Subject: Quadcopter for parcel drops

Hello,

We drop parcels to farms and mountain huts, inspect roofs and train our own pilots. We need a battery quadcopter drone that lifts 3 kg, lets it go on command and sends the pilot a live picture. We would take 1,000 a year.

It must fly on the packs we own: six cells, 22.2 V, 6,250 mAh, 720 g, with an XT60 plug rated at 60 A. A steady hover with the full 3 kg should draw no more than 900 W. Our longest loaded leg takes six minutes, and we land with a fifth of the charge left. Without its pack the aircraft may weigh up to 1.2 kg.

It travels without the pack in van crates that measure 600 x 600 x 200 mm inside. The pilot lifts it out, puts the pack on and flies. There should be nothing to unfold or screw on.

Parcels hang from a loop of 4 mm cord. The release must open under the full load, and it must keep hold if its power fails. With the aircraft standing on the ground we need 40 mm of free height under the release. For surveys we strap an instrument of up to 3 kg underneath instead, with 25 mm webbing.

The camera has to look straight down and at least 30 degrees above the horizon, moved from the ground. If the radio link drops, the aircraft must fly home by itself.

We fly in dry weather and land on grass and gravel, so coming down on a stone must not break it. Our workshop should be able to replace a damaged arm on its own, with hand tools and a soldering iron.

We can pay about 700 euros each, without pack and transmitter.

Regards

---

**What 3 kg asks of each rotor**

I set a budget of 964 g for the aircraft without its pack. Adding up the pieces gives an estimate nearer 1,060 g, so I size with that: 1.06 + 0.72 + 3.0 = 4.78 kg, or 11.7 N a rotor in hover. To climb and to correct in gusts, each rotor needs about twice that. The frame's load case is therefore 23 N at every motor.

**Rotors that fit a 600 mm crate**

Large propellers save power, but the crate is 600 mm square and nothing may fold. Even with their tips touching, 12-inch propellers would span 305 + 305 = 610 mm. Ten-inch ones on a 435 mm motor diagonal sit 307.6 mm apart, leave 54 mm between tips and span 562 mm.

Pushing 11.7 N through a 254 mm disc takes at least 114 W, or 454 W for four. With half the battery's power reaching the air, hover takes about 908 W, just over the limit.

**Arms that stay straight under thrust**

A frame cut in one piece has fewer joints, but one crash scraps it. I bolt four separate arms between a 2 mm bottom plate and a 3 mm clamp plate.

Each arm is 16 x 5 mm and runs 167 mm free to the motor. In 7075 aluminium the motor rises 11.7 x 167³ / (3 x 71,000 x 167) = 1.5 mm in hover. Glass-epoxy 6 mm thick would rise about 3 mm. Carbon-epoxy is lighter at similar stiffness, but the price aim decides against it.

The weakest section is at the outer bolt hole: 23 N x 173 mm on 12.8 x 5 mm gives 75 MPa, and I estimate 150 MPa at the hole's edge. 6061 would bear that in flight, but 7075 yields only at nearly twice the stress, which I want for hard landings.

Across the waist, the two plates carry at most 2 x 23 x 154 = 7.1 N m. Their middles are 7.5 mm apart, so each takes about 940 N, or 10 MPa in the bottom plate. If the joints slipped and the plates bent singly, the clamp plate would see 95 MPa. 6061 bears that and is soft enough for press nuts to clinch.

Braces of 2.5 mm laminate tie the front and the rear pair of arms. They lie flush in half laps, which makes two hands of arm.

**Direct drive, with the propeller clamped on the bell**

A gearbox would add mass and wear. A 28 x 10 mm stator and a 14-pole bell, at 900 rpm per volt, give 10.6 mN m an ampere. Hover needs about 0.18 N m, an estimate. Full thrust needs 0.18 x 23 / 11.7 = 0.35 N m. The motor gives 0.3 N m continuously and 0.5 N m for seconds, so full thrust is for bursts only.

Two 685 bearings sit in a turned aluminium base. An O-ring under the lower one preloads both. The propellers are glass-filled nylon, moulded in two hands, and stay on in the crate.

**A release that needs no holding current**

A hook on the servo's own arm would load the servo all through the flight and open when power fails. Instead the loop hangs on a 4 mm steel pin across an 8 mm gap between two aluminium lugs, and the lugs carry the load. A crank of 15 mm and a link draw the pin 13.6 mm; it needs 12.3 mm to clear the gap. If friction equalled the whole 30 N, the servo would need 30 x 0.015 = 0.45 N m. It gives 0.7 N m continuously and 2 N m at peak.

The bracket hangs from a slotted 2.5 mm laminate plate, 10 mm under the body.

**Tilting the camera in a 25 mm gap**

The cradle is 21.4 mm wide between cheeks 25 mm apart, so a servo 17 mm high cannot sit on the axis. It hangs behind and drives a 32-tooth sector through a 25-tooth pinion. From 90 degrees down to 45 up takes 135 x 32 / 25 = 173 degrees of the servo's 180. The sector gets 0.07 x 1.28 = 0.09 N m; a 6 g camera needs under 0.001 N m. The bottom plate is notched and the load plate forked below the lens.

**Legs, roof and tail**

The crate's height allows fixed legs: eight 95 mm posts on two glass-epoxy skids. The pack lies on a rubber pad on the top plate. If it slid off in flight, the aircraft would fall too, so a hook-and-loop strap of 20 x 250 mm goes round pack and plate. It passes 5.6 mm above the sockets of the flight controller. The brief doesn't give the pack's size, so I have to ask for it. Round one 50 mm wide and high the strap takes 207 mm; the other 43 mm close it and, at an estimated 5 N/cm², hold 43 N against the pack's weight of 7 N. In the crate the strap is wound three times round the plate and the bare pad; the model shows one turn. The satellite receiver sits behind the body on a printed mount.

**Boards and leads**

The speed controller has 24 transistors between two heat sinks, with an estimated loss of 4 W in hover and 32 W in bursts. The flight controller lies above it, and both float on silicone grommets. Three leads run along each arm in a flat sleeve. The battery leads are tied to the rear standoffs, so that a pull on the plug does not reach the solder. No two sockets on the flight controller take the same plug.

**Processes for 1,000 a year**

The price aim favours flat pieces. Nine designs of plate, arms included, are cut from sheet by router, which needs no moulds and asks only for a radius in the inside corners. Lightly loaded plates are phenolic laminate, at about half aluminium's density; the skids are glass-epoxy. Posts, standoffs, shafts, the hook's pin and motor parts are turned. The hook's bracket is milled, its link laser cut, and the heat sinks are sawn from an extrusion and milled to outline. The cradle, servo mount and tail mount are printed in nylon. Moulds are bought only for the propellers and the receiver case. Servos, stators, magnets, bearings, camera and radios are bought.

**Assembly and replacing an arm**

The arms go between their plates first; then come pillars, standoffs, braces, legs and motors. The boards follow, then tail, camera cheeks, the top plate with its tilt servo, and the pack's strap. The load plate, hook and propellers come last.

To change an arm, the workshop removes the horn screw and the hook servo, which covers one load-plate screw, then the load plate, two pillars, one stack screw with its nut and the two brace screws. It also cuts two cable ties, unsolders three leads and moves the motor to the new arm.

**Check against the brief**

- Lift 3 kg: to be tested; 23 N a rotor is 1.97 times hover.
- 900 W in hover: missed by estimate, at 908 W. The propellers must grow to 11 inches, for about 908 x 10 / 11 = 825 W; they span 587 mm with 28 mm between tips, and motor winding and clearances have to be worked out, above all at the battery plug, whose pack half would hang over the rear right propeller. The power is then to be tested.
- Six minutes with a fifth left: to be tested; 139 Wh x 0.8 / 908 W = 7.3 minutes. Ten loaded minutes are out of reach with this pack.
- Pack and plug: met in hover at 41 A. Full thrust draws more than 100 A, so the flight controller holds the one-minute mean to 60 A.
- 1.2 kg: met by estimate, at about 1,060 g; that is 10% over my budget, mostly the price of aluminium arms.
- Crate, ready to fly: met, 562 mm square, or 587 mm with the 11-inch propellers, and about 146 mm high.
- Release opens under load: met, 0.45 against 0.7 N m. Holds without power: to be tested with the servo dead, under vibration and a swinging parcel. The load lies across the pin, but only friction and the servo's gearing stop it creeping; if it creeps, it needs a spring or a latch.
- 40 mm under the release: met, 50.5 mm.
- Webbing: met, with 32 mm slots, but the hook must come off first because its servo overlaps one slot. The load plate comes down for that, since the bracket's screws go in from above. Whether this work before a survey suits the buyer is an open question; if not, the hook needs a quicker mount.
- Camera angles: met, 90 down and 45 up. Looking down, the hook's bracket enters the picture from 15 degrees behind the axis, and the edges of both plates from about 25.
- Live picture: to be tested; the video transmitter sits in the rear of the body, with its antenna on the tail mount.
- Flying home: to be tested, especially the compass near the battery leads.
- Landing on a stone: met by estimate. Half the weight on one skid gives 55 MPa; coming on suddenly, it counts double, and 110 MPa would break phenolic laminate, which bears about 100. The glass-epoxy of the skids bears about 300 MPa and adds 11 g. Hard or sideways landings are to be tested.
- Replacing one arm: met; the steps above take hex keys, a spanner, cutters and a soldering iron.
- Dry weather: met; the boards are open, so rain is excluded.
- 700 euros: not costed; parts, moulds and labour must be priced before release. Routed sheet, laminate plates and few moulds serve it.

One more weak spot: if the upper bearing's press fit or bond slips, the rotor's lift rests on the preload O-ring, so the bell's rise at 23 N must be measured.

**Thirsty hover**

The model that follows still has the 10-inch propellers. No aircraft is delivered before the hover power is put right.

design.py (build123d, millimetres) builds the pieces and their assembly, and ends with product, the parts list, where each made piece names the folder of its shop programs. Its other words: bodies: what moves as one, the first standing still; joins: how the copies of a body hold; joints: a tree, each at 0 in the pose drawn; loops: pins that close a linkage; couples: gears, screws, belts and cables; cables: drawn only; order: each copy with the way it comes from, and how far; show: about six seconds of the product at work; carries: the load of its use; yearly: how many are made in a year; spec: the ratings, loads, sizes and flows of such a product; drives: what moves each axis; tools: tool points with their payload; balances: it walks, flies, swims or balances. Part 1 of 3:

FILE: design.py
"""Ten-inch cargo quadcopter with tilting camera and release hook. x to the right, y forward, z up."""
import functools
import math

from build123d import *


UP = (Align.CENTER, Align.CENTER, Align.MIN)
DOWN = (Align.CENTER, Align.CENTER, Align.MAX)
SIDES = (1, -1)
CORNERS = ((1, 1), (-1, 1), (-1, -1), (1, -1))  # front right, front left, rear left, rear right

PLATE_T, CLAMP_T, ARM_T, BRACE_T, SKID_T, LOAD_T = 2, 3, 5, 2.5, 3, 2.5
POST_L, STANDOFF_L, PILLAR_L, SPACER_D = 95, 35, 10, 5
CLINCH_H = 1.5
SHORT_STANDOFF_L = STANDOFF_L - ARM_T - CLAMP_T - CLINCH_H
Z_FLOOR = SKID_T + POST_L
Z_BELLY = Z_FLOOR - PLATE_T
Z_ARM = Z_FLOOR + ARM_T
Z_DECK = Z_ARM + CLAMP_T
Z_CEILING = Z_FLOOR + STANDOFF_L
Z_ROOF = Z_CEILING + PLATE_T
Z_LOAD = Z_BELLY - PILLAR_L - LOAD_T
M3_CLEAR, M25_CLEAR, M2_CLEAR, CLINCH_D = 3.2, 2.7, 2.2, 4.2
M3_SINK, M2_SINK, ROUTED_R = 6.8, 4.5, 1.5
SPACER_THREAD, SPACER_DRILLED, SPACER_EDGE = 8.5, 11, 0.3
PILLAR_AF, PILLAR_THREAD, PILLAR_DRILLED = 5.5, 5, 7  # the pillars are the arms' bolts, tightened by the spanner of an M3 nut
OUTER_STUD, INNER_STUD, STUD_THREAD = 12.5, 16, 8

# Hole patterns of the body, for the front right quarter
STACK = (15.25, 15.25)  # 30.5 x 30.5 flight stack
INNER, OUTER, END = (14.5, 31.5), (31.5, 31.5), (13.5, 78)
SMALL_STACK = (10, 10)  # 20 x 20 stack and video transmitter
VIDEO_Y = -55

# Body outlines, right half from nose to tail
HIP = [(27, 39.5), (33, 38.5), (37, 35), (37.5, 30), (35, 25), (34.5, 22), (24.5, 11)]
NOSE = [(4.5, 67.5), (9.5, 73), (9.5, 81), (11.5, 83.5), (15, 83.5), (19.5, 79), (19.5, 68), (18, 65)]
BOTTOM_SHOULDER = (18, 48)
BOTTOM_TAIL = [(18, -56), (19.5, -58), (19.5, -66), (18.5, -68), (19.5, -70), (19.5, -81), (15, -85), (10, -85), (4, -78)]
TOP_EAR = [(18, 40), (19.5, 37), (19.5, 26), (18, 23)]
TOP_TAIL = [(18, -68), (19.5, -71), (19.5, -80), (15, -84), (11, -84), (8.5, -81), (7, -73.5)]
NOSE_SLOT_Y, NOSE_SLOT, TAIL_SLOT_Y, TAIL_SLOT = 58, (17, 9), -72, (17, 5)
VENT_X, VENT = 5, (16, 5)
DIAMOND = [(0, 10), (-7.5, 0), (0, -10), (7.5, 0)]
TRAPEZOID, REAR_WINDOW_Y = [(11, -12), (11, 12), (3, 4), (3, -4)], -60
DECK_HOLE_D, CAP_TIE = 14, (6, -35)  # the tie through this pair of holes holds the capacitor
PAD_T, PAD, PAD_NOTCH = 3, (33, 96), [(11, -2.5), (18, -8), (18, 8), (11, 2.5)]
PACK_STRAP_W = 20  # pulled tight, it is as thin as a cable tie

# Arms: u along the arm from the centre of the aircraft, v across it toward the brace
WHEELBASE, ARM_W, ROOT_U = 435, 16, 17
MOTOR_U = WHEELBASE / 2
MOTOR_PCD, MOTOR_RELIEF_D = 19, 8  # 19 mm motor face, four M3
ROOT_LOBE = [(24, 8), (30, 16), (35, 16), (42, 8)]
LUG = [(127, 8), (133, 13), (147, 13), (153, 8)]
LUG_HOLES = [(136, 9.5), (144, 9.5)]
LAP = [(125, 5.8), (155, 5.8), (155, 20), (125, 20)]  # the half lap under the lug, in which the brace lies flush
GUARD = [(196, 8), (204, 13.5), (211, 13.5), (213, 12), (222, 12), (224, 13.5), (231, 13.5), (244, 7), (246.5, 3)]
GUARD_WINDOW = [(231, -7), (239, 0), (231, 7)]
FOOT_U, FOOT, FOOT_T = 143, (28, 10), 3
SLEEVE_U, SLEEVE, SLEEVE_WALL = (59, 196), (8.6, 3.3), 0.3
PHASE_WIRE = 2.6
TIE_U, TIE_W, TIE_T, TIE_HEAD = (60.5, 191), 2.5, 0.8, (4.5, 3.6, 4)

# Braces, skids and load plate, one quarter or half each
BRACE_HALF = [(99, 113), (101, 109.5), (89, 97.5), (85, 99), (85, 104.5)]
SKID_X, SKID_END = 92, [(-9.5, 105), (9.5, 124)]
SKID_SLOT_Y, SKID_SLOT = (19, 60), (28, 4.5)
LOAD_NOSE, LOAD_HIP, LOAD_TAIL = (20, 71), (36, 38), [(17, -77), (13, -81)]
STRAP_X, STRAP_SLOT, SLANT_SLOT, SLANT_AT, SLANT_ANGLE = 26, (32, 3.5), (32, 3.5), (20, 53), 115
OBLONG_AT, OBLONG, LOAD_ROUND_AT, LOAD_ROUND_D = (16, 21), (13, 7), (12, 41), 7
LOAD_TRIANGLE, LOAD_CROSS_Y, LOAD_CROSS = [(-7, 37), (7, 37), (0, 50)], 56, (16, 5)
SIGHT_Y, SIGHT_W = 61.5, 19  # the nose is forked from here on, so that the camera sees straight down

# 2810 outrunner, 12 teeth and 14 poles; heights from the underside of its base
BASE_D, BASE_T, BASE_NOTCH_R, BASE_NOTCH_D = 26, 3.5, 13.5, 11
COLLAR_D, TUBE_D, TUBE_TOP, STEP_D = 15, 13, 16.5, 9.6
BEARING_BORE, BEARING_RACE, BEARING_SHIELD, BEARING_D, BEARING_W = 5, 6.9, 7.2, 11, 5  # 685
BEARING_Z = (1, TUBE_TOP - BEARING_W)
STATOR_D, STATOR_H, STATOR_Z, TEETH, TOOTH_W, YOKE_D, SHOE_T, SHOE_ANGLE = 28, 10, 5.5, 12, 2.6, 16, 1, 24
COIL_R, COIL_W, COIL_OVER, BOND = (8.5, 12.6), (4, 6), 1.4, 0.04
BELL_D, RING_BORE, RING_Z, RING_TOP, RING_EDGE = 33.5, 30.5, 4, 17.5, 0.2  # the ring's wall carries the magnets' flux at under 1.7 T
POLES, MAGNET_R, MAGNET_H, MAGNET_ANGLE = 14, 14.25, 12, 19
RIB_H, MAGNET_SLOT = 1.5, MAGNET_ANGLE + 0.3  # ribs on the cap space the magnets; the bonded bell is then balanced with putty to G6.3
SPIGOT_H, SPIGOT_BORE, RIM_TOP, CONE, SEAT_D, SEAT_Z = 1, 28.8, 19, ((16.2, 19.5), (6.4, 20.5)), 12, 21
SPOKES, SPOKE_W, VENT_R = 6, 2.2, (7, 14.2)
PRESS, BEARING_PRESS, EDGE = 0.03, 0.01, 0.3
JOURNAL_PLAY, JOURNAL_TOP = 0.01, BEARING_Z[1] - 0.5  # the lower bearing slides on the shaft, so that the O-ring preloads both
UPPER_SEAT_PLAY = 0.02  # the upper bearing is pressed on the shaft first and slides into the base, so that no press force passes its balls
SHAFT_D, SHAFT_Z, SHAFT_TOP, SHAFT_COLLAR_D, SHAFT_EDGE = 5, 0.2, 38, 6.6, (0.2, 0.6)
CAP_SEAT_D, CAP_SEAT_TOP, CAP_LEAD_IN = 5.2, SEAT_Z - 0.5, 0.3  # the cap's seat stands over the thread, which passes the bore untouched
SHAFT_THREAD_Z, RELIEF_D, RELIEF_W, SHAFT_TAPPED, SHAFT_DRILLED = 28, 3.8, 1.6, 6.5, 9  # M5 x 0.8 propeller thread
WASHER_T, O_RING = 0.5, (5, 1)

# Propeller 10 x 5, three blades. Rows: radius, leading and trailing edge across, their heights, thickness
BLADES, HUB_D, HUB_H, HUB_BORE, HUB_DRAFT, EDGE_LAND, CAMBER = 3, 18.4, 9, 5.1, 1.5, 0.5, 0.03
HUB_POCKET_R, HUB_POCKET_W, HUB_POCKET_ANGLE, HUB_POCKET_H = 5.9, 2, 70, 6.5
BLADE_ROWS = [(5, 5.8, -5.8, 7.4, 1.6, 3), (14, 7.6, -7.9, 8, 1.1, 2.9), (26, 9.5, -10.3, 8.2, 0.9, 2.6), (40, 10.5, -11.5, 8.3, 0.8, 2.3),
              (56, 10.3, -10.7, 8.3, 1.1, 2), (74, 9.2, -9.2, 8.1, 3, 1.7), (92, 7.7, -7.6, 7.9, 4.5, 1.5), (108, 6.3, -6.2, 7.6, 5.3, 1.3),
              (118, 5.3, -5.4, 7.4, 5.6, 1.1), (123, 4.4, -5, 7.3, 5.7, 1), (125.5, 2.8, -4.8, 7, 5.8, 1), (127, 0, -4.6, 6.6, 5.8, 0.9)]
BLADE_ANGLES, SPINS = (47, 7, 75, 54), (1, -1, 1, -1)
NUT_FLANGE_D, NUT_AF, NUT_H = 11.8, 8, 7.1

# Board stack
BOARD_T, BOARD_HOLE, BOARD_R = 1.6, 4, 3
GROMMET_D, GROMMET_SHORT, GROMMET_LONG, STACK_SPACER = 6.4, 2.5, 4.5, (6, 1.5)
ESC, ESC_Y, FC = (45, 46), -2.5, (37, 37)  # the speed controller reaches aft for its battery pads and shunts
Z_ESC = Z_DECK + CLINCH_H + STACK_SPACER[1] + GROMMET_SHORT
Z_FC = Z_ESC + BOARD_T + 2 * GROMMET_LONG
Z_STACK_NUT = Z_FC + BOARD_T + GROMMET_SHORT
PHASE_X, PHASE_PITCH, PHASE_HOLE = 20.4, 3.9, 2.5
PHASE_Y = [PHASE_PITCH * (k + 0.5) for k in range(3)]
FET, FET_X, FET_PITCH, END_FET_X = (6, 5, 1), 15.2, 5.8, 9.3
# The half bridges of the front right motor, and the way their output faces; each has one transistor on top and one beneath
HALF_BRIDGES = [(FET_X, FET_PITCH / 2, 0), (FET_X, 3 * FET_PITCH / 2, 0), (END_FET_X, STACK[1], 90)]
BATTERY_PAD, BATTERY_HOLE, CAP_PAD, CAP_HOLE = (9.5, -22.2), 3.8, (2.5, -16.5), 1.4
CAP_D, CAP_L, CAP_Y, CAP_LEG, CAP_WIRE, CAP_FOAM = 12.5, 20, -28, (0.6, 2), 1.8, (8, 11, 7)
Z_CAP = Z_DECK + CAP_FOAM[2] + CAP_D / 2
BATTERY_WIRE, Z_TIED = 4, Z_DECK + 10.5  # where each lead is tied to a rear standoff
TIED_X, TIED_SLANT = INNER[0] - (SPACER_D + BATTERY_WIRE) / 2, 45  # the tie goes diagonally round the upright standoff and the level lead
SINK, SINK_BASE, SINK_FINS, SINK_FIN, SINK_PAD_T = (36, 37, 3), 1.2, 11, 1, 0.5
SINK_WAIST, SINK_EAR = 23, (6.5, 11.7)  # its ears reach the end transistors, between the grommets and the socket
# Sockets with their plugs: width, depth, height, and how far the plug stands out
SH3, SH4, SH5, SH6, SH9 = ((poles + 2, 4.3, 2.9, 2) for poles in (3, 4, 5, 6, 9))
GH6, PICO3 = (10.8, 4.1, 4.3, 2.5), (9, 6.1, 2, 2)
SOCKET_INSET = 0.6
VOLTS, RIBBON = 22.2, ("BAT", "BAT", "GND", "GND", "CURRENT", "M1", "M2", "M3", "M4")  # the cores between the two boards
# Places on the flight controller: the way the mouth faces, and the offset to its left along the edge
FC_PORTS = {"esc": (90, 4), "tilt": (90, -6.5), "aux": (180, -4.5), "radio": (180, 7), "gps": (270, -4.6), "video": (270, 7.1), "hook": (0, -5.8), "usb": (0, 5.6)}

# Camera and its tilt drive
PIVOT = (71.5, Z_FLOOR + 21)
CHEEK_NIP = 0.04  # at each end: the cheeks stand taller than the standoffs, so that the plates clamp them
CHEEK_FOOT, CHEEK_TOP = -CHEEK_NIP, STANDOFF_L + CHEEK_NIP
CHEEK = [(75.3, CHEEK_FOOT), (75.3, CHEEK_TOP), (49, CHEEK_TOP), (49, 23), (61, 8), (57, CHEEK_FOOT)]
TAB_Y, TAB_W, TAB_PLAY, TAB_RELIEF_R, PIVOT_HOLE = 68.5, 6, (0.1, 0.03), 0.8, 3.05  # the tabs' play across and along their slots
CAMERA_W, CAMERA_BACK, CAMERA_FRONT, LENS_D, LENS_TIP, GLASS_D = 19, 4, 7, 14, 14.5, 10  # 19 mm micro camera, M2 side threads
CRADLE_WALL, CRADLE_EYE_R, CRADLE_BACK_H, CRADLE_WINDOW = 1.2, 3.5, 14, (9, 7)
MODULE, SECTOR_TEETH, PINION_TEETH, GEAR_W, BACKLASH = 0.8, 32, 25, 3, 0.1
SECTOR_FIRST, SECTOR_COUNT = 10, 16
GEAR_X = CAMERA_W / 2 + CRADLE_WALL - GEAR_W
PINION_Y = PIVOT[0] - MODULE * (SECTOR_TEETH + PINION_TEETH) / 2
SHOULDER_D, SHOULDER_HEAD, PIVOT_SHOULDER, LINK_SHOULDER = 3, (4.5, 1.3), 4, 2
M2_WASHER, M3_WASHER, OUTPUT_RIM = (M2_CLEAR, 5, 0.3), (M3_CLEAR, 7, WASHER_T), 0.1
# Servos: case length, width, height; shaft from the end; tab below the top, thickness, length; hole pitch, rows, size;
# the shaft's height, its screw, and its standard spline: diameter, teeth, their depth and length
MICRO = dict(case=(20, 7.5, 17), shaft=4, tab=(4, 1, 27.5), pitch=24, rows=(0,), hole=1.8, high=4, screw=2, spline=3.9, teeth=20, depth=0.2, long=2.9)
STANDARD = dict(case=(40, 20, 39), shaft=10, tab=(9, 2.5, 54.5), pitch=49.5, rows=(5, -5), hole=4.2, high=4.1, screw=3, spline=5.9, teeth=25, depth=0.3, long=4.1)
MICRO_X = GEAR_X + MICRO["long"] - MICRO["high"]
MOUNT_X, MOUNT_SCREW_Y, MOUNT_PEG_Y, MOUNT_T, MOUNT_RIM, MOUNT_LEG, MOUNT_PILOT = (-8, 5), 41.5, 46.5, 3, 2.4, (5, 3.6), 1.3
MOUNT_SCREWS, MOUNT_PEGS = ([(x, y) for x in MOUNT_X] for y in (MOUNT_SCREW_Y, MOUNT_PEG_Y))
PEG_HOLE, PEG_PRESS, PEG_H, PEG_EDGE, MOUNT_HOLE = 2, 0.1, 1.7, 0.5, 2.4  # pegs pressed into the top plate, which also holds the cheeks, fix the gears' centre distance

# Tail
TAIL_SLEEVE_D, TAIL_BORE, TAIL_WEB_T = 8, 5.3, 1.5
TAIL_WEB = [(0, 0), (-7, 0), (-22, 3.5), (-44, 3.5), (-44, 7.5), (-4, 18), (0, 18)]
SHELF_Y, SHELF_Z, SHELF_T, BRIDGE_T, BRIDGE_Z, TAIL_RIB_H = (-44, -14), 7, 2, 3.5, (20, 29), 5
WHISKER_AT, WHISKER_HOLE = (-12, 9), 2
ANTENNA_AT, ANTENNA_RISE, ANTENNA_TUBE, STEM_D, STEM_L, ANTENNA_HEAD = (-1.5, 24.5), 21, (6.5, 12), 3.6, 34, (15.5, 13)
ANTENNA_TROUGH, ANTENNA_PLAY, ANTENNA_TIE_Z = 7, 0.3, 8.5  # the tube ends in a trough, in which a tie holds the stem
GPS, GPS_Y, GPS_WALL, GPS_R, ROOT_R, DRAFT = (32, 31, 12), -113.5, 1.3, 2, 0.4, 1
GPS_BOSS_X, GPS_BOSS_D, GPS_PILOT, GPS_BOARD_Z, GPS_BOARD_T, GPS_NOTCH, PATCH = 11.3, 4.2, 1.65, 2, 1, (9.5, 6.5), (18, 4)
GPS_MOUTH = GPS[1] / 2 - 2
PLUG_AT, PLUG_YAW, PLUG_RISE = (2, -85, Z_ROOF + 2), 35, 14
XT60, XT60_PITCH, SHEATH_L = (16, 8, 16), 7.2, 6.5  # XT60: 16 x 8, pins 7.2 apart
XT60_GRIP = (10, 6, 4.5, 0.5)  # width, length, middle from the sheath, depth
VIDEO, VIDEO_SPACER = (28, 28, 10), (4.5, 3)
RADIO, RADIO_Y, TAPE_T = (22, 11, 4.5), -44.5, 1

# Release hook; its bracket is drawn where it hangs, under the centre of the load plate
HOOK_AXIS, CRANK_R, CRANK_SWING, LINK_L, LINK_W, LINK_T, LINK_HOLE = (38, -14.5), 15, 27, 13, 5.5, 1.5, 3.2  # the crank and link that draw the pin
WEB_X, WEB_T, BRACKET_Y, BRACKET_H, FLANGE_T, FLANGE_X = 7.5, 3, (-10, 57), 33, 3, -7.5
HOOK_PIN, PIN_D, PIN_BORE, PIN_TIP_Y, PIN_TAIL, PIN_FLAT, PIN_FLAT_L, PIN_LEAD = (0.8, -29), 4, 4.1, -8, 3.5, 1.4, 6.5, 0.8
JAW_X, JAW_R, WINDOW_PLAY = -3.5, 1, 0.6
REAR_JAW, FRONT_JAW, END_WALL = (-10, -4, 8), (4, 14, 8), (50, 57, 21)  # from, to, height
THROAT_H, THROAT_R = 10.5, 2  # the web is open between the jaws: a ring or cord of 4 mm lies free on the pin
HOOK_SCREWS = [(x, y) for x in (-4.5, 1.7) for y in (-5, 13, 31)]
HORN_T, HORN_HUB_D, HORN_TIP_D, HORN_CLAMP, HORN_WEB = 4, 13, 6.5, (9.5, 11), 1
HOOK_SERVO_X = WEB_X - STANDARD["tab"][0]
LINK_X = HOOK_PIN[0] - PIN_FLAT
HORN_X = LINK_X - LINK_SHOULDER
CRANK = (HOOK_AXIS[0] - CRANK_R * math.sin(math.radians(CRANK_SWING)), HOOK_AXIS[1] - CRANK_R * math.cos(math.radians(CRANK_SWING)))
WRIST_Y = CRANK[0] - math.sqrt(LINK_L ** 2 - (CRANK[1] - HOOK_PIN[1]) ** 2)
PIN_L = round(WRIST_Y + PIN_TAIL - PIN_TIP_Y)


def polar(radius, angle):
    return radius * math.cos(math.radians(angle)), radius * math.sin(math.radians(angle))


def four(x, y):
    return [(a * x, b * y) for a, b in CORNERS]


def aft(points):
    """The points mirrored from the front half to the rear one, in running order."""
    return [(x, -y) for x, y in reversed(points)]


def both_sides(points):
    return points + [(-x, y) for x, y in reversed(points)]


def on_arm(u, v):
    """A place on the front right arm, in the aircraft's x and y."""
    return (u - v) / math.sqrt(2), (u + v) / math.sqrt(2)


def across_arm(x, y):
    return (x + y) / math.sqrt(2), (y - x) / math.sqrt(2)


def rounded(points, radius=ROUTED_R):
    """A polygon with every corner rounded."""
    area = sum(a[0] * b[1] - a[1] * b[0] for a, b in zip(points, points[1:] + points[:1]))
    with BuildSketch(mode=Mode.PRIVATE) as outline:
        Polygon(*(points if area > 0 else points[::-1]), align=None)
        fillet(outline.vertices(), radius)
    return outline.sketch


def drill_point(diameter):
    return diameter / 2 / math.tan(math.radians(59))


LUG_SCREWS = [on_arm(*hole) for hole in LUG_HOLES]
VIDEO_SCREWS = [(x, VIDEO_Y + y) for x, y in four(*SMALL_STACK)]
PILLARS = four(*INNER) + four(*OUTER)
ROOT_BOLTS = four(*STACK) + PILLARS
LOAD_SCREWS = four(*INNER) + four(*OUTER)[1:]  # seven screws; the eighth pillar, over the servo, only props the plate


# ---------------------------------------------------------------- frame

def battery_windows():
    """The windows that the top plate and its pad share."""
    with BuildSketch(mode=Mode.PRIVATE) as windows:
        with Locations((0, INNER[1]), (0, -INNER[1])):
            add(rounded(DIAMOND, 2.5))
        with PolarLocations(0, 2):
            add(rounded(TRAPEZOID))
    return windows.sketch


def tab_slots():
    """For the tabs of both cheeks; the corners are relieved sideways, so that the ends bear on the tabs."""
    width, length = PLATE_T + TAB_PLAY[0], TAB_W + TAB_PLAY[1]
    with BuildSketch(mode=Mode.PRIVATE) as slots:
        with Locations(*both_sides([(END[0], TAB_Y)])):
            Rectangle(width, length)
            with GridLocations(0, length - 2 * TAB_RELIEF_R, 1, 2):
                SlotCenterToCenter(width, 2 * TAB_RELIEF_R)
    return slots.sketch


def make_bottom_plate():
    middle = [BOTTOM_SHOULDER] + HIP
    with BuildPart() as plate:
        with BuildSketch() as outline:
            add(rounded(both_sides(NOSE + middle + aft(middle) + BOTTOM_TAIL)))
            with Locations((0, NOSE_SLOT_Y)):
                SlotOverall(*NOSE_SLOT, mode=Mode.SUBTRACT)
            with Locations((0, TAIL_SLOT_Y)):
                SlotOverall(*TAIL_SLOT, mode=Mode.SUBTRACT)
            with Locations(*[(side * VENT_X, VIDEO_Y) for side in SIDES]):
                SlotOverall(*VENT, rotation=90, mode=Mode.SUBTRACT)
            add(tab_slots(), mode=Mode.SUBTRACT)
        extrude(amount=PLATE_T)
        with Locations(*four(*STACK), *PILLARS, *four(*END)):
            Hole(M3_CLEAR / 2)
        with Locations(*four(*SMALL_STACK), *VIDEO_SCREWS):
            Hole(M2_CLEAR / 2)
    return plate.part


def make_clamp_plate():
    with BuildPart() as plate:
        with BuildSketch():
            add(rounded(both_sides(HIP + aft(HIP))))
            Circle(DECK_HOLE_D / 2, mode=Mode.SUBTRACT)
        extrude(amount=CLAMP_T)
        with Locations(*ROOT_BOLTS):
            Hole(CLINCH_D / 2)
        with Locations(*both_sides([CAP_TIE])):
            Hole(M3_CLEAR / 2)
    return plate.part


def make_top_plate():
    with BuildPart() as plate:
        with BuildSketch():
            add(rounded(both_sides(NOSE + TOP_EAR + aft(TOP_EAR) + TOP_TAIL)))
            add(battery_windows(), mode=Mode.SUBTRACT)
            with Locations((0, REAR_WINDOW_Y)), PolarLocations(0, 2):
                add(rounded(TRAPEZOID), mode=Mode.SUBTRACT)
            with Locations((0, NOSE_SLOT_Y)):
                SlotOverall(*NOSE_SLOT, mode=Mode.SUBTRACT)
            add(tab_slots(), mode=Mode.SUBTRACT)
        extrude(amount=PLATE_T)
        with Locations(*MOUNT_PEGS):
            Hole(PEG_HOLE / 2)
        with Locations(*four(*INNER), *four(*END)):
            Hole(M3_CLEAR / 2)
        with Locations(*[(x, y, PLATE_T) for x, y in MOUNT_SCREWS]):
            CounterSinkHole(M2_CLEAR / 2, M2_SINK / 2, counter_sink_angle=90)
    return plate.part


def make_arm():
    """Front right and rear left."""
    root = [(ROOT_U, ARM_W / 4), (ROOT_U + ARM_W / 4, ARM_W / 2)]
    with BuildPart() as arm:
        with BuildSketch():
            add(rounded(root + ROOT_LOBE + LUG + GUARD + aft(root + GUARD), 2))
            add(rounded(GUARD_WINDOW), mode=Mode.SUBTRACT)
        extrude(amount=ARM_T)
        with BuildSketch():
            add(rounded(LAP, 2))
        extrude(amount=BRACE_T, mode=Mode.SUBTRACT)
        with Locations(*[across_arm(*hole) for hole in (STACK, INNER, OUTER)], *LUG_HOLES):
            Hole(M3_CLEAR / 2)
        with Locations((MOTOR_U, 0)):
            Hole(MOTOR_RELIEF_D / 2)
            with PolarLocations(MOTOR_PCD / 2, 4, 45):
                Hole(M3_CLEAR / 2)
    return arm.part


def make_mirrored_arm():
    """Front left and rear right."""
    with BuildPart() as arm:
        add(make_arm())
        mirror(about=Plane.XZ, mode=Mode.REPLACE)
    return arm.part


def make_brace():
    with BuildPart() as brace:
        with BuildSketch():
            add(rounded(both_sides(BRACE_HALF)))
        extrude(amount=BRACE_T)
        with Locations(*both_sides(LUG_SCREWS)):
            Hole(M3_CLEAR / 2)
    return brace.part


def make_skid():
    with BuildPart() as skid:
        with BuildSketch():
            add(rounded(SKID_END + aft(SKID_END), 4.5))
            with Locations(*[(0, side * y) for y in SKID_SLOT_Y for side in SIDES]):
                SlotOverall(*SKID_SLOT, rotation=90, mode=Mode.SUBTRACT)
        extrude(amount=SKID_T)
        with Locations(*[Location((x - SKID_X, side * y, 0), (180, 0, 0)) for x, y in LUG_SCREWS for side in SIDES]):
            CounterSinkHole(M3_CLEAR / 2, M3_SINK / 2, counter_sink_angle=90)
    return skid.part


def make_load_plate():
    with BuildPart() as plate:
        with BuildSketch() as outline:
            add(rounded(both_sides([LOAD_NOSE, LOAD_HIP] + aft([LOAD_HIP]) + LOAD_TAIL), 5))
            with Locations((0, SIGHT_Y)):
                RectangleRounded(SIGHT_W, SIGHT_W, 3, align=(Align.CENTER, Align.MIN), mode=Mode.SUBTRACT)
            fillet(outline.vertices().group_by(Axis.Y)[-1].filter_by(lambda corner: abs(corner.X) < SIGHT_W / 2 + 1), ROUTED_R)
            with Locations(*[(side * STRAP_X, 0) for side in SIDES]):
                SlotOverall(*STRAP_SLOT, rotation=90, mode=Mode.SUBTRACT)
            for a, b in CORNERS:
                with Locations((a * SLANT_AT[0], b * SLANT_AT[1])):
                    SlotOverall(*SLANT_SLOT, rotation=a * b * SLANT_ANGLE, mode=Mode.SUBTRACT)
                with Locations((a * OBLONG_AT[0], b * OBLONG_AT[1])):
                    SlotOverall(*OBLONG, rotation=a * b * 45, mode=Mode.SUBTRACT)
            with Locations(*four(*LOAD_ROUND_AT)):
                Circle(LOAD_ROUND_D / 2, mode=Mode.SUBTRACT)
            with PolarLocations(0, 2):
                add(rounded(LOAD_TRIANGLE), mode=Mode.SUBTRACT)
            with Locations(*[(0, side * LOAD_CROSS_Y) for side in SIDES]):
                SlotOverall(*LOAD_CROSS, mode=Mode.SUBTRACT)
        extrude(amount=LOAD_T)
        with Locations(*LOAD_SCREWS):
            Hole(M3_CLEAR / 2)
        with Locations(*HOOK_SCREWS):
            Hole(M25_CLEAR / 2)
    return plate.part


def make_camera_cheek():
    """x is the aircraft's y, and y the height over the bottom plate."""
    with BuildPart() as cheek:
        with BuildSketch():
            add(rounded(CHEEK))
            with Locations((TAB_Y, STANDOFF_L / 2)):
                RectangleRounded(TAB_W, STANDOFF_L + 2 * PLATE_T, 0.5)
            with Locations(*[(TAB_Y + side * (TAB_W / 2 + TAB_RELIEF_R), y) for side in SIDES for y in (CHEEK_FOOT, CHEEK_TOP)]):
                Circle(TAB_RELIEF_R, mode=Mode.SUBTRACT)
        extrude(amount=PLATE_T)
        with Locations((PIVOT[0], PIVOT[1] - Z_FLOOR)):
            Hole(PIVOT_HOLE / 2)
    return cheek.part


def tapped_m3(tapped, drilled):
    """Half the section of a blind hole."""
    return [(0, 0), (1.5, 0), (1.5, tapped), (1.25, tapped), (1.25, drilled), (0, drilled + drill_point(2.5))]


def spacer(length):
    """A round spacer tapped M3 from both ends."""
    with BuildPart() as rod:
        Cylinder(SPACER_D / 2, length, align=UP)
        chamfer(rod.edges().filter_by(GeomType.CIRCLE), SPACER_EDGE)
        for end in (Plane.XY, Plane((0, 0, length), z_dir=(0, 0, -1))):
            with BuildSketch(Plane(end.origin, end.x_dir, -end.y_dir)):
                Polygon(*tapped_m3(SPACER_THREAD, SPACER_DRILLED), align=None)
            revolve(axis=Axis.Z, mode=Mode.SUBTRACT)
    return rod.part


def make_leg_post():
    return spacer(POST_L)


def make_long_standoff():
    return spacer(STANDOFF_L)


def make_short_standoff():
    return spacer(SHORT_STANDOFF_L)


def pillar(stud):
    """A hexagon spacer, tapped M3 below; its M3 stud passes the arm's root into a press nut."""
    with BuildPart() as bolt:
        with BuildSketch():
            RegularPolygon(PILLAR_AF / 2, 6, major_radius=False)
        extrude(amount=PILLAR_L)
        Cylinder(1.5, PILLAR_L + stud, align=UP)
        chamfer(bolt.edges().sort_by(Axis.Z)[-1], SPACER_EDGE)
        with BuildSketch(Plane.XZ):
            Polygon(*tapped_m3(PILLAR_THREAD, PILLAR_DRILLED), align=None)
        revolve(axis=Axis.Z, mode=Mode.SUBTRACT)
    return bolt.part


def make_load_pillar():
    return pillar(OUTER_STUD)


def make_inner_load_pillar():
    """Its longer stud also takes the short standoff."""
    return pillar(INNER_STUD)


def make_battery_pad():
    with BuildPart() as pad:
        with BuildSketch() as outline:
            Rectangle(*PAD)
            with Locations((0, INNER[1]), (0, -INNER[1])), PolarLocations(0, 2):
                Polygon(*PAD_NOTCH, align=None, mode=Mode.SUBTRACT)
            fillet(outline.vertices(), ROUTED_R)
            add(battery_windows(), mode=Mode.SUBTRACT)
        extrude(amount=PAD_T)
    return pad.part


def make_arm_pad():
    with BuildPart() as pad:
        with BuildSketch():
            SlotOverall(*FOOT)
        extrude(amount=FOOT_T)
    return pad.part


def make_lead_sleeve():
    with BuildPart() as sleeve:
        with BuildSketch(Plane.YZ), Locations((0, SLEEVE[1] / 2)):
            SlotOverall(*SLEEVE)
            SlotOverall(*[size - 2 * SLEEVE_WALL for size in SLEEVE], mode=Mode.SUBTRACT)
        extrude(amount=SLEEVE_U[1] - SLEEVE_U[0])
    return sleeve.part


def cable_tie(bundle, head=None, width=TIE_W):
    """Drawn tight round that outline, which lies across x."""
    with BuildPart() as tie:
        with BuildSketch(Plane.YZ):
            add(bundle)
            offset(amount=TIE_T)
            add(bundle, mode=Mode.SUBTRACT)
        extrude(amount=width / 2, both=True)
        if head:
            with Locations((0, *head)):
                Box(*TIE_HEAD)
    return tie.part


def make_cable_tie():
    bundle = both_sides([(ARM_W / 2, -ARM_T), (ARM_W / 2, 0), (SLEEVE[0] / 2 - 0.7, SLEEVE[1])])
    return cable_tie(Polygon(*bundle, align=None), (-(ARM_W + TIE_HEAD[1] + TIE_T) / 2, -ARM_T / 2))


def make_battery_strap():
    """One turn round top plate and bare pad, without the spare length; the origin lies under the plate."""
    edge, high = TOP_EAR[-1][0], PLATE_T + PAD_T
    bundle = both_sides([(edge, 0), (edge, PLATE_T), (PAD[0] / 2, high)])
    return cable_tie(Polygon(*bundle, align=None), width=PACK_STRAP_W)


def make_relief_tie():
    """Round a standoff on the origin and the battery lead that crosses beside it; the band lies aslant to both."""
    post, wire, apart, slant = SPACER_D / 2, BATTERY_WIRE / 2, INNER[0] - TIED_X, math.radians(TIED_SLANT)
    at_post, at_wire = post / math.cos(slant) + TIE_W / 2 * math.tan(slant), wire / math.sin(slant) + TIE_W / 2 / math.tan(slant)
    taper = (at_post - at_wire) / apart
    bundle = both_sides([(at_post + taper * post, post), (at_wire - taper * wire, -apart - wire)])
    return cable_tie(rounded(bundle, wire), (0, (SPACER_D + TIE_HEAD[2] + TIE_T) / 2))


def make_capacitor_tie():
    """Through the clamp plate and over the can, on whose axis the origin lies."""
    r, inside, deck = CAP_D / 2, CAP_TIE[0] - 0.95, Z_DECK - Z_CAP
    with BuildSketch() as bundle:
        with BuildLine():
            ThreePointArc((r, 0), (0, r), (-r, 0))
            Polyline(*both_sides([(r, 0), (r, -1), (inside, deck + 0.5), (inside, deck - CLAMP_T)]))
        make_face()
    return cable_tie(bundle.sketch, (0, r + (TIE_HEAD[2] + TIE_T) / 2))


def make_antenna_tie():
    """Round the trough of the tail mount and the stem that lies in it."""
    trough, stem = ANTENNA_TUBE[0] / 2, STEM_D / 2
    x, y = polar(stem, math.degrees(math.acos(stem / trough)))
    with BuildSketch() as bundle:
        with BuildLine():
            ThreePointArc((-trough, 0), (0, -trough), (trough, 0))
            Line((trough, 0), (x, y))
            ThreePointArc((x, y), (0, stem), (-x, y))
            Line((-x, y), (-trough, 0))
        make_face()
    return cable_tie(bundle.sketch, (0, -trough - (TIE_HEAD[2] + TIE_T) / 2))


# ---------------------------------------------------------------- motors and propellers

def make_motor_base():
    seat, upper, step, tube = (BEARING_D - BEARING_PRESS) / 2, (BEARING_D + UPPER_SEAT_PLAY) / 2, STEP_D / 2, TUBE_D / 2
    low, high = BEARING_Z[0] + BEARING_W, BEARING_Z[1]
    with BuildPart() as base:
        with BuildSketch(Plane.XZ):
            Polygon((seat + EDGE, 0), (BASE_D / 2, 0), (BASE_D / 2, BASE_T - EDGE), (BASE_D / 2 - EDGE, BASE_T), (COLLAR_D / 2, BASE_T), (COLLAR_D / 2, STATOR_Z),
                    (tube, STATOR_Z), (tube, TUBE_TOP - EDGE), (tube - EDGE, TUBE_TOP), (upper + EDGE, TUBE_TOP), (upper, TUBE_TOP - EDGE), (upper, high), (step, high),
                    (step, low), (seat, low), (seat, EDGE), align=None)
        revolve(axis=Axis.Z)
        with PolarLocations(BASE_NOTCH_R, 4):  # cooling air and the leads pass here
            Hole(BASE_NOTCH_D / 2)
        with PolarLocations(MOTOR_PCD / 2, 4, 45):
            Hole(1.5)
    return base.part


def make_stator_core():
    with BuildPart() as core:
        with BuildSketch(Plane.XY.offset(STATOR_Z)):
            Circle(STATOR_D / 2)
            Circle(STATOR_D / 2 - SHOE_T, mode=Mode.SUBTRACT)
            with PolarLocations(STATOR_D / 2, TEETH, 180 / TEETH):
                Rectangle(4 * SHOE_T, math.pi * STATOR_D * (1 / TEETH - SHOE_ANGLE / 360), mode=Mode.SUBTRACT)
            with PolarLocations((YOKE_D + STATOR_D - 2 * SHOE_T) / 4, TEETH):
                Rectangle((STATOR_D - YOKE_D) / 2, TOOTH_W)
            Circle(YOKE_D / 2)
            Circle((TUBE_D + BOND) / 2, mode=Mode.SUBTRACT)
        extrude(amount=STATOR_H)
    return core.part


def make_stator_winding():
    middle = STATOR_Z + STATOR_H / 2
    with BuildPart() as coil:
        for radius, width in zip(COIL_R, COIL_W):
            with BuildSketch(Plane.YZ.offset(radius)), Locations((0, middle)):
                RectangleRounded(width, STATOR_H + 2 * COIL_OVER, COIL_OVER)
        loft()
        with Locations((0, 0, middle)):
            Box(STATOR_D, TOOTH_W, STATOR_H, mode=Mode.SUBTRACT)
    with BuildPart() as winding:
        with PolarLocations(0, TEETH):
            add(coil.part)
        with BuildSketch(Plane.XY.offset(STATOR_Z - COIL_OVER - 0.2)):  # the wires from coil to coil
            Circle(COIL_R[0] + 1)
            Circle(COIL_R[0] - 0.3, mode=Mode.SUBTRACT)
        extrude(amount=0.8)
    return winding.part


def ring(bore, outside, height):
    with BuildPart() as part:
        Cylinder(outside / 2, height, align=UP)
        Hole(bore / 2)
    return part.part


def make_bearing_inner_ring():
    return ring(BEARING_BORE, BEARING_RACE, BEARING_W)


def make_bearing_outer_ring():
    return ring(BEARING_SHIELD, BEARING_D, BEARING_W)


def make_flux_ring():
    with BuildPart() as flux:
        with Locations((0, 0, RING_Z)):
            Cylinder(BELL_D / 2, RING_TOP - RING_Z, align=UP)
        Hole(RING_BORE / 2)
        chamfer(flux.edges().filter_by(GeomType.CIRCLE), RING_EDGE)
    return flux.part


def make_magnet():
    with BuildPart() as magnet:
        with BuildSketch(Plane.XZ.rotated((0, 0, -MAGNET_ANGLE / 2))), Locations((MAGNET_R, RING_TOP - SPIGOT_H)):
            Rectangle((RING_BORE - BOND) / 2 - MAGNET_R, MAGNET_H, align=(Align.MIN, Align.MAX))
        revolve(axis=Axis.Z, revolution_arc=MAGNET_ANGLE)
    return magnet.part


def bell_vent():
    with BuildSketch(mode=Mode.PRIVATE) as vents:
        Circle(VENT_R[1])
        Circle(VENT_R[0], mode=Mode.SUBTRACT)
        with PolarLocations(VENT_R[1], SPOKES, 180 / SPOKES):
            Rectangle(2 * VENT_R[1], SPOKE_W, mode=Mode.SUBTRACT)
        fillet(vents.vertices(), ROUTED_R)
    return vents.sketch


def make_bell_cap():
    bore, spigot, foot = (CAP_SEAT_D - PRESS) / 2, (RING_BORE + PRESS) / 2, RING_TOP - SPIGOT_H - RIB_H
    with BuildPart() as cap:
        with BuildSketch(Plane.XZ):
            Polygon((bore + RING_EDGE, RING_TOP), (SPIGOT_BORE / 2, RING_TOP), (SPIGOT_BORE / 2, foot), (spigot - RING_EDGE, foot), (spigot, foot + RING_EDGE), (spigot, RING_TOP),
                    (BELL_D / 2, RING_TOP), (BELL_D / 2, RIM_TOP), *CONE, (SEAT_D / 2, SEAT_Z), (bore, SEAT_Z), (bore, RING_TOP + RING_EDGE), align=None)
        revolve(axis=Axis.Z)
        extrude(bell_vent(), amount=SEAT_Z, mode=Mode.SUBTRACT)
        with BuildSketch(Plane.XY.offset(foot)), PolarLocations(0, POLES):  # a slot for each magnet
            Polygon(*[polar(radius, side * MAGNET_SLOT / 2) for radius, side in ((MAGNET_R, -1), (BELL_D / 2, -1), (BELL_D / 2, 1), (MAGNET_R, 1))], align=None)
        extrude(amount=RIB_H, mode=Mode.SUBTRACT)
    return cap.part


def make_motor_shaft():
    r, journal, relief = SHAFT_D / 2, (BEARING_BORE - JOURNAL_PLAY) / 2, SHAFT_THREAD_Z - RELIEF_W
    with BuildPart() as shaft:
        with BuildSketch(Plane.XZ):
            Polygon((0, SHAFT_Z + SHAFT_DRILLED + drill_point(2.5)), (1.25, SHAFT_Z + SHAFT_DRILLED), (1.25, SHAFT_Z + SHAFT_TAPPED), (1.5, SHAFT_Z + SHAFT_TAPPED),
                    (1.5, SHAFT_Z), (journal - SHAFT_EDGE[0], SHAFT_Z), (journal, SHAFT_Z + SHAFT_EDGE[0]), (journal, JOURNAL_TOP), (r, BEARING_Z[1]), (r, TUBE_TOP),
                    (SHAFT_COLLAR_D / 2, TUBE_TOP), (SHAFT_COLLAR_D / 2, RING_TOP), (CAP_SEAT_D / 2, RING_TOP), (CAP_SEAT_D / 2, CAP_SEAT_TOP), (r, CAP_SEAT_TOP + CAP_LEAD_IN),
                    (r, relief), (RELIEF_D / 2, relief), (RELIEF_D / 2, SHAFT_THREAD_Z), (r, SHAFT_THREAD_Z),
                    (r, SHAFT_TOP - SHAFT_EDGE[1]), (r - SHAFT_EDGE[1], SHAFT_TOP), (0, SHAFT_TOP), align=None)
        revolve(axis=Axis.Z)
    return shaft.part


def camber_line(row, spin, share):
    """The middle of the blade at that share of the chord from the leading edge."""
    x, lead, trail, high, low, _ = row
    return Vector(x, spin * (lead + (trail - lead) * share), high + (low - high) * share + 4 * CAMBER * (lead - trail) * share * (1 - share))


def aerofoil(row, spin):
    """A cambered section, thickest at a third of the chord, with a land on both edges for the mould's parting."""
    shares = (0, 0.06, 0.18, 0.35, 0.55, 0.78, 1)
    half = [EDGE_LAND / 2 + (row[5] - EDGE_LAND) / 2 * full for full in (0, 0.5, 0.88, 1, 0.86, 0.5, 0)]
    upper, lower = ([camber_line(row, spin, s) + Vector(0, 0, way * h) for s, h in zip(shares, half)] for way in (1, -1))
    return Wire([Edge.make_spline(upper, parameters=list(shares)), Edge.make_line(upper[-1], lower[-1]),
                 Edge.make_spline(lower, parameters=list(shares)), Edge.make_line(lower[0], upper[0])])


@functools.cache
def propeller(spin):
    with BuildPart() as prop:
        Cone(HUB_D / 2, HUB_D / 2 - HUB_H * math.tan(math.radians(HUB_DRAFT)), HUB_H, rotation=(0, 0, 60), align=UP)
        with PolarLocations(0, BLADES):
            add(Solid.make_loft([aerofoil(row, spin) for row in BLADE_ROWS]))
        Hole(HUB_BORE / 2)
        with BuildSketch():  # the hub is cored from below
            with PolarLocations(0, BLADES):
                SlotArc(Edge.make_circle(HUB_POCKET_R, start_angle=-HUB_POCKET_ANGLE / 2, end_angle=HUB_POCKET_ANGLE / 2), HUB_POCKET_W)
        extrude(amount=HUB_POCKET_H, taper=DRAFT, mode=Mode.SUBTRACT)
    return prop.part


def make_propeller_ccw():
    return propeller(1)


def make_propeller_cw():
    return propeller(-1)


def make_propeller_nut():
    with BuildPart() as nut:
        Cone(NUT_FLANGE_D / 2, NUT_FLANGE_D / 2 - 0.4, 1.1, align=UP)
        with BuildSketch():
            RegularPolygon(NUT_AF / 2, 6, major_radius=False)
        extrude(amount=NUT_H - 1.8)
        Cylinder(NUT_AF / 2 - 0.2, NUT_H, align=UP)
        fillet(nut.edges().sort_by(Axis.Z)[-1], 0.8)
        Hole(SHAFT_D / 2)
    return nut.part


# ---------------------------------------------------------------- boards

def make_speed_controller():
    with BuildPart() as board:
        with BuildSketch(), Locations((0, ESC_Y)):
            RectangleRounded(*ESC, BOARD_R)
        extrude(amount=BOARD_T)
        with Locations(*four(*STACK)):
            Hole(BOARD_HOLE / 2)
        with Locations(*[place for y in PHASE_Y for place in four(PHASE_X, y)]):
            Hole(PHASE_HOLE / 2)
        with Locations(*both_sides([BATTERY_PAD])):
            Hole(BATTERY_HOLE / 2)
        with Locations(*both_sides([CAP_PAD])):
            Hole(CAP_HOLE / 2)
    return board.part


def make_flight_controller():
    with BuildPart() as board:
        with BuildSketch():
            RectangleRounded(*FC, BOARD_R)
        extrude(amount=BOARD_T)
        with Locations(*four(*STACK)):
            Hole(BOARD_HOLE / 2)
    return board.part


def block(length, width, height):
    with BuildPart() as part:
        Box(length, width, height, align=UP)
    return part.part

def sink_section():
    width, _, height = SINK
    pitch = (width - SINK_FIN) / (SINK_FINS - 1)
    fins = [(width / 2 - k * pitch - dx, z) for k in range(SINK_FINS) for dx, z in ((0, SINK_BASE), (0, height), (SINK_FIN, height), (SINK_FIN, SINK_BASE))]
    return [(-width / 2, 0), (width / 2, 0), *fins[1:-1]]


def sink_outline():
    inner, outer = SINK_EAR
    quarter = [(inner, SINK_WAIST / 2), (inner, SINK[1] / 2), (outer, SINK[1] / 2), (outer, SINK_WAIST / 2), (SINK[0] / 2, SINK_WAIST / 2)]
    with BuildSketch(mode=Mode.PRIVATE) as outline:
        Polygon(*both_sides(quarter + aft(quarter))[::-1], align=None)
        fillet(outline.vertices().filter_by(lambda corner: abs(corner.X) < outer + 1 and abs(corner.Y) < SINK_WAIST / 2 + 1), ROUTED_R + 0.1)
    return outline.sketch


def make_thermal_pad():
    with BuildPart() as pad:
        extrude(sink_outline(), amount=SINK_PAD_T)
    return pad.part


def make_heat_sink():
    with BuildPart() as sink:
        with BuildSketch(Plane.XZ):
            Polygon(*sink_section(), align=None)
        extrude(amount=SINK[1] / 2, both=True)
        extrude(sink_outline(), amount=SINK[2], mode=Mode.INTERSECT)
    return sink.part


def make_grommet():
    with BuildPart() as grommet:
        with Locations((0, 0, BOARD_T)):
            Cylinder(GROMMET_D / 2, GROMMET_LONG, align=UP)
        Cylinder(GROMMET_D / 2, GROMMET_SHORT, align=DOWN)
        fillet(grommet.edges().filter_by(GeomType.CIRCLE), 0.3)
        Cylinder(BOARD_HOLE / 2, BOARD_T, align=UP)
        Hole(1.55)
    return grommet.part


def make_capacitor():
    """The can reaches aft from the origin; silicone leads are soldered to its cropped legs."""
    with BuildPart() as can:
        with BuildSketch(Plane.XZ):
            Circle(CAP_D / 2)
        extrude(amount=CAP_L)
        fillet(can.edges().filter_by(GeomType.CIRCLE), 0.8)
        with BuildSketch(Plane.XZ), Locations(*both_sides([(CAP_PAD[0], 0)])):
            Circle(CAP_LEG[0] / 2)
        extrude(amount=-CAP_LEG[1])
    return can.part


def socket(width, depth, height, plug):
    """A keyed side-entry socket with its plug in; the mouth lies at x = 0 and faces +x."""
    with BuildPart() as part:
        Box(depth, width, height, align=(Align.MAX, Align.CENTER, Align.MIN))
        with Locations((0, 0, 0.4)):
            Box(plug, width - 1, height - 0.8, align=(Align.MIN, Align.CENTER, Align.MIN))
    return part.part


# ---------------------------------------------------------------- camera

def gear_face(teeth, first, count):
    """Involute teeth from number first on; tooth 0 lies on +x. Fewer than all of them give a sector."""
    pitch = MODULE * teeth / 2
    base, root, tip = pitch * math.cos(math.radians(20)), pitch - 1.25 * MODULE, pitch + MODULE
    involute = lambda r: math.degrees(math.tan(math.acos(base / r)) - math.acos(base / r))
    radii = (max(base, root), pitch, tip)
    halves = [90 / teeth - math.degrees(BACKLASH / 2 / pitch) + involute(pitch) - involute(r) for r in radii]
    with BuildSketch(mode=Mode.PRIVATE) as gear:
        with BuildLine():
            for k in range(count):
                at = (first + k) * 360 / teeth
                for way in SIDES:
                    ThreePointArc(*[polar(r, at + way * half) for r, half in zip(radii, halves)])
                    Line(polar(root, at + way * halves[0]), polar(radii[0], at + way * halves[0]))
                    RadiusArc(polar(root, at + way * halves[0]), polar(root, at + way * 180 / teeth), -way * root)
                Line(polar(tip, at - halves[2]), polar(tip, at + halves[2]))
            if count < teeth:
                Polyline(polar(root, (first - 0.5) * 360 / teeth), (0, 0), polar(root, (first + count - 0.5) * 360 / teeth))
        make_face()
    return gear.sketch


def make_camera_cradle():
    outside = CAMERA_W / 2 + CRADLE_WALL
    with BuildPart() as cradle:
        with BuildSketch(Plane.YZ):
            Circle(CRADLE_EYE_R)
            Polygon(*[(y, way * z) for way, rows in ((1, 1), (-1, -1)) for y, z in
                      [(0, CRADLE_EYE_R), (-CAMERA_BACK, CRADLE_BACK_H / 2), (-CAMERA_BACK - CRADLE_WALL, CRADLE_BACK_H / 2)][::rows]], align=None)
        extrude(amount=outside, both=True)
        with BuildSketch(Plane.YZ.offset(GEAR_X)):
            add(gear_face(SECTOR_TEETH, SECTOR_FIRST + 0.5, SECTOR_COUNT))
        extrude(amount=GEAR_W)
        with Locations((0, -CAMERA_BACK, 0)):
            Box(CAMERA_W, 2 * CAMERA_W, CAMERA_W + 0.3, align=(Align.CENTER, Align.MIN, Align.CENTER), mode=Mode.SUBTRACT)
        with BuildSketch(Plane.XZ):  # the camera's lead leaves here
            RectangleRounded(*CRADLE_WINDOW, 1)
        extrude(amount=2 * CAMERA_BACK, mode=Mode.SUBTRACT)
        with Locations(Plane.YZ):
            Hole(M2_CLEAR / 2)
    return cradle.part


def make_camera():
    with BuildPart() as camera:
        with BuildSketch(Plane.XZ.offset(CAMERA_BACK)):
            RectangleRounded(CAMERA_W, CAMERA_W, 1.5)
        extrude(amount=-CAMERA_BACK - CAMERA_FRONT)
        with BuildSketch(Plane.XZ):
            Circle(LENS_D / 2)
        extrude(amount=-LENS_TIP)
        chamfer(camera.edges().sort_by(Axis.Y)[-1], 0.6)
        with Locations(Plane.XZ.offset(-LENS_TIP)):
            Cylinder(GLASS_D / 2, 1.5, align=UP, mode=Mode.SUBTRACT)
        with Locations(*[Plane((side * CAMERA_W / 2, 0, 0), z_dir=(-side, 0, 0)) for side in SIDES]):
            Cylinder(1, 4, align=UP, mode=Mode.SUBTRACT)
    return camera.part


def make_camera_lens():
    with BuildPart() as lens:
        with Locations(Plane.XZ.offset(0.3 - LENS_TIP)):
            Cylinder(GLASS_D / 2, 1.2, align=UP)
    return lens.part


def spline_points(kind):
    return [polar(kind["spline"] / 2 - kind["depth"] * (k % 2), 180 * k / kind["teeth"]) for k in range(2 * kind["teeth"])]


def make_tilt_pinion():
    with BuildPart() as pinion:
        extrude(gear_face(PINION_TEETH, 0, PINION_TEETH), amount=GEAR_W, dir=(0, 0, 1))
        with BuildSketch():  # the 20-tooth spline of micro servos
            Polygon(*spline_points(MICRO), align=None)
        extrude(amount=GEAR_W, mode=Mode.SUBTRACT)
    return pinion.part


def servo_holes(kind):
    middle = kind["case"][0] / 2 - kind["shaft"]
    return [(middle + side * kind["pitch"] / 2, row) for side in SIDES for row in kind["rows"]]


def servo_case(kind):
    """The shaft stands on the origin at the top of the case, which reaches along +x."""
    length, width, height = kind["case"]
    drop, thick, span = kind["tab"]
    with BuildPart() as case:
        with BuildSketch(), Locations((length / 2 - kind["shaft"], 0)):
            RectangleRounded(length, width, width / 12)
        extrude(amount=-height)
        with BuildSketch(Plane.XY.offset(-drop)):
            with Locations((length / 2 - kind["shaft"], 0)):
                RectangleRounded(span, 0.9 * width, 1)
            with Locations(*servo_holes(kind)):
                Circle(kind["hole"] / 2, mode=Mode.SUBTRACT)
        extrude(amount=-thick)
        Cylinder(kind["spline"] / 2 + OUTPUT_RIM + 0.05, kind["high"], align=DOWN, mode=Mode.SUBTRACT)
    return case.part


def servo_output(kind):
    with BuildPart() as shaft:
        with BuildSketch(Plane.XY.offset(kind["high"] - kind["long"])):
            Circle(kind["spline"] / 2 + OUTPUT_RIM)
        extrude(amount=kind["long"] - 2 * kind["high"])
        with BuildSketch(Plane.XY.offset(kind["high"])):
            Polygon(*spline_points(kind), align=None)
        extrude(amount=-kind["long"])
        with Locations((0, 0, kind["high"])):
            Cylinder(kind["screw"] / 2, 2 * kind["screw"], align=DOWN, mode=Mode.SUBTRACT)
    return shaft.part


def make_servo_mount():
    """Hangs under the top plate, whose underside is z = 0."""
    face_x, drop = MICRO_X - sum(MICRO["tab"][:2]), Z_CEILING - PIVOT[1]
    legs = [PINION_Y - x for x, _ in servo_holes(MICRO)]
    with BuildPart() as mount:
        with BuildSketch():
            with Locations((sum(MOUNT_X) / 2, (MOUNT_SCREW_Y + MOUNT_PEG_Y) / 2)):
                RectangleRounded(MOUNT_X[1] - MOUNT_X[0] + 2 * MOUNT_RIM, MOUNT_PEG_Y - MOUNT_SCREW_Y + 2 * MOUNT_RIM, MOUNT_RIM)
            with Locations((face_x - MOUNT_LEG[0] / 2, sum(legs) / 2)):
                Rectangle(MOUNT_LEG[0], MICRO["pitch"] + MOUNT_LEG[1])
        extrude(amount=-MOUNT_T)
        with Locations(*[(face_x - MOUNT_LEG[0] / 2, y) for y in legs]):
            Box(*MOUNT_LEG, drop + 2.5, align=DOWN)
        with Locations(*MOUNT_PEGS):
            Cylinder((PEG_HOLE + PEG_PRESS) / 2, PEG_H, align=UP)
        chamfer(mount.edges().group_by(Axis.Z)[-1], PEG_EDGE)
        with Locations(*MOUNT_SCREWS):
            Hole(MOUNT_HOLE / 2)
        with Locations(*[Plane((face_x, y, -drop), z_dir=(1, 0, 0)) for y in legs]):
            Hole(MOUNT_PILOT / 2)
    return mount.part


def shoulder_screw(shoulder, thread):
    """M2; the origin is where the shoulder seats."""
    with BuildPart() as screw:
        Cylinder(1, thread, align=DOWN)
        Cylinder(SHOULDER_D / 2, shoulder, align=UP)
        with Locations((0, 0, shoulder)):
            Cylinder(SHOULDER_HEAD[0] / 2, SHOULDER_HEAD[1], align=UP)
        with BuildSketch(Plane.XY.offset(shoulder + SHOULDER_HEAD[1])):
            RegularPolygon(0.75, 6, major_radius=False)
        extrude(amount=-1.1, mode=Mode.SUBTRACT)
    return screw.part


# ---------------------------------------------------------------- tail

ANTENNA_PLANE = Plane((0, *ANTENNA_AT), x_dir=(1, 0, 0), z_dir=(0, *polar(1, 180 - ANTENNA_RISE)))
PLUG_WAY = Vector(*polar(math.cos(math.radians(PLUG_RISE)), PLUG_YAW - 90), math.sin(math.radians(PLUG_RISE)))
PLUG_PLANE = Plane(PLUG_AT, x_dir=(*polar(1, PLUG_YAW), 0), z_dir=PLUG_WAY)


def make_tail_mount():
    """Slides over the rear standoffs; the origin lies between their feet."""
    inside, standoffs = GPS[0] / 2 + 0.2, [(side * END[0], 0) for side in SIDES]
    with BuildPart() as mount:
        with Locations(*standoffs):
            Cylinder(TAIL_SLEEVE_D / 2, STANDOFF_L, align=UP)
        for x in (inside, -inside - TAIL_WEB_T):
            with BuildSketch(Plane.YZ.offset(x)):
                Polygon(*TAIL_WEB[::-1], align=None)
                with Locations(WHISKER_AT):
                    Circle(WHISKER_HOLE / 2, mode=Mode.SUBTRACT)
            extrude(amount=TAIL_WEB_T)
        with Locations((0, sum(SHELF_Y) / 2, SHELF_Z)):
            Box(2 * inside + TAIL_WEB_T, SHELF_Y[1] - SHELF_Y[0], SHELF_T, align=DOWN)
        for low, high in (BRIDGE_Z, (0, TAIL_RIB_H)):
            with Locations((0, -BRIDGE_T / 2, low)):
                Box(2 * END[0], BRIDGE_T, high - low, align=UP)
        with Locations(ANTENNA_PLANE):
            Cylinder(ANTENNA_TUBE[0] / 2, ANTENNA_TUBE[1], align=UP)
            with Locations((0, ANTENNA_PLAY / 2, 0)):
                Cylinder((STEM_D + ANTENNA_PLAY) / 2, 3 * ANTENNA_TUBE[1], mode=Mode.SUBTRACT)
            with Locations((0, ANTENNA_TUBE[0] / 2, ANTENNA_TUBE[1])):
                Box(ANTENNA_TUBE[0], ANTENNA_TUBE[0], ANTENNA_TROUGH, align=DOWN, mode=Mode.SUBTRACT)
        with Locations(*standoffs):
            Hole(TAIL_BORE / 2)
        with Locations(*[(side * GPS_BOSS_X, GPS_Y + END[1]) for side in SIDES]):
            Hole(1.2)
    return mount.part


def gps_outside():
    with BuildPart(mode=Mode.PRIVATE) as case:
        with BuildSketch():
            RectangleRounded(*GPS[:2], GPS_R)
        extrude(amount=GPS[2], taper=DRAFT)
        fillet(case.edges().group_by(Axis.Z)[-1], 0.8)
    return case.part


def gps_notch():
    """The plug stands out through it."""
    with BuildSketch(mode=Mode.PRIVATE) as notch:
        Trapezoid(*GPS_NOTCH, 85, align=(Align.CENTER, Align.MIN))
        fillet(notch.vertices().group_by(Axis.Y)[-1], 0.6)
    return notch.sketch


def make_gps_cover():
    roof = GPS[2] - GPS_WALL
    bosses = [(side * GPS_BOSS_X, 0, GPS_BOARD_Z + GPS_BOARD_T) for side in SIDES]
    tall, lean = roof - bosses[0][2], math.tan(math.radians(DRAFT))
    with BuildPart() as cover:
        add(gps_outside())
        with BuildSketch():
            RectangleRounded(GPS[0] - 2 * GPS_WALL, GPS[1] - 2 * GPS_WALL, 1)
        extrude(amount=roof, taper=DRAFT, mode=Mode.SUBTRACT)
        with Locations(*bosses):
            Cone(GPS_BOSS_D / 2 - tall * lean, GPS_BOSS_D / 2, tall, align=UP)
            Cone(GPS_PILOT / 2, GPS_PILOT / 2 - 0.07, tall - 0.2, align=UP, mode=Mode.SUBTRACT)
        fillet(cover.edges().filter_by_position(Axis.Z, roof - 0.21, roof + 0.01), ROOT_R)
        with BuildSketch(Plane.XZ.offset(-GPS[1] / 2)):
            add(gps_notch())
        extrude(amount=2 * GPS_WALL, mode=Mode.SUBTRACT)
    return cover.part


def make_gps_floor():
    with BuildPart() as floor:
        with BuildSketch():
            RectangleRounded(GPS[0] - 2 * GPS_WALL - 0.3, GPS[1] - 2 * GPS_WALL - 0.3, 1)
        extrude(amount=GPS_WALL, taper=DRAFT)
        with Locations(*[(side * GPS_BOSS_X, 0) for side in SIDES]):
            Cone(GPS_BOSS_D / 2 + 0.2, GPS_BOSS_D / 2, GPS_BOARD_Z, align=UP)
            Hole(1.2)
        fillet(floor.faces().filter_by(Plane.XY).sort_by(Axis.Z)[1].edges().filter_by(lambda edge: edge.is_closed), ROOT_R)
    return floor.part


def make_gps_module():
    """With its six-pole socket, and the plug in it."""
    port = socket(*SH6)
    with BuildPart() as module:
        Box(GPS[0] - 4, GPS[1] - 4, GPS_BOARD_T, align=UP)
        Box(PATCH[0], PATCH[0], GPS_BOARD_T + PATCH[1], align=UP)
        with Locations(Pos(0, GPS_MOUTH, GPS_BOARD_T) * Rot(0, 0, 90)):
            add(port)
        with Locations(*[(side * GPS_BOSS_X, 0) for side in SIDES]):
            Hole(1.2)
    return module.part


def make_video_antenna():
    with BuildPart() as antenna:
        with Locations((0, 0, STEM_L - 3)):
            Cylinder(ANTENNA_HEAD[0] / 2, ANTENNA_HEAD[1], align=UP)
        fillet(antenna.edges().filter_by(GeomType.CIRCLE), 2)
        with Locations((0, 0, STEM_L - 3 + ANTENNA_HEAD[1])):
            Cylinder(ANTENNA_HEAD[0] / 2 - 3, 0.4, align=DOWN, mode=Mode.SUBTRACT)
        with Locations((0, 0, -3)):
            Cylinder(STEM_D / 2, STEM_L, align=UP)
    return antenna.part


def plug_section(grow):
    half, thick = XT60[0] / 2 + grow, XT60[1] / 2 + grow
    return rounded([(-half, -thick), (half - 2.5, -thick), (half, 2.5 - thick), (half, thick - 2.5), (half - 2.5, thick), (-half, thick)], 0.6)


def make_battery_plug():
    with BuildPart() as plug:
        with BuildSketch(Plane.XY.offset(SHEATH_L)):
            add(plug_section(0))
        extrude(amount=XT60[2])
        with BuildSketch(Plane.XY.offset(SHEATH_L + XT60[2])):
            add(plug_section(-1))
            with Locations(*[(side * XT60_PITCH / 2, 0) for side in SIDES]):
                Circle(1.75, mode=Mode.SUBTRACT)
        extrude(amount=-7.5, mode=Mode.SUBTRACT)
        with Locations(*[(0, side * XT60[1] / 2, SHEATH_L + XT60_GRIP[2]) for side in SIDES]):  # finger recesses
            Box(XT60_GRIP[0], 2 * XT60_GRIP[3], XT60_GRIP[1], mode=Mode.SUBTRACT)
    return plug.part
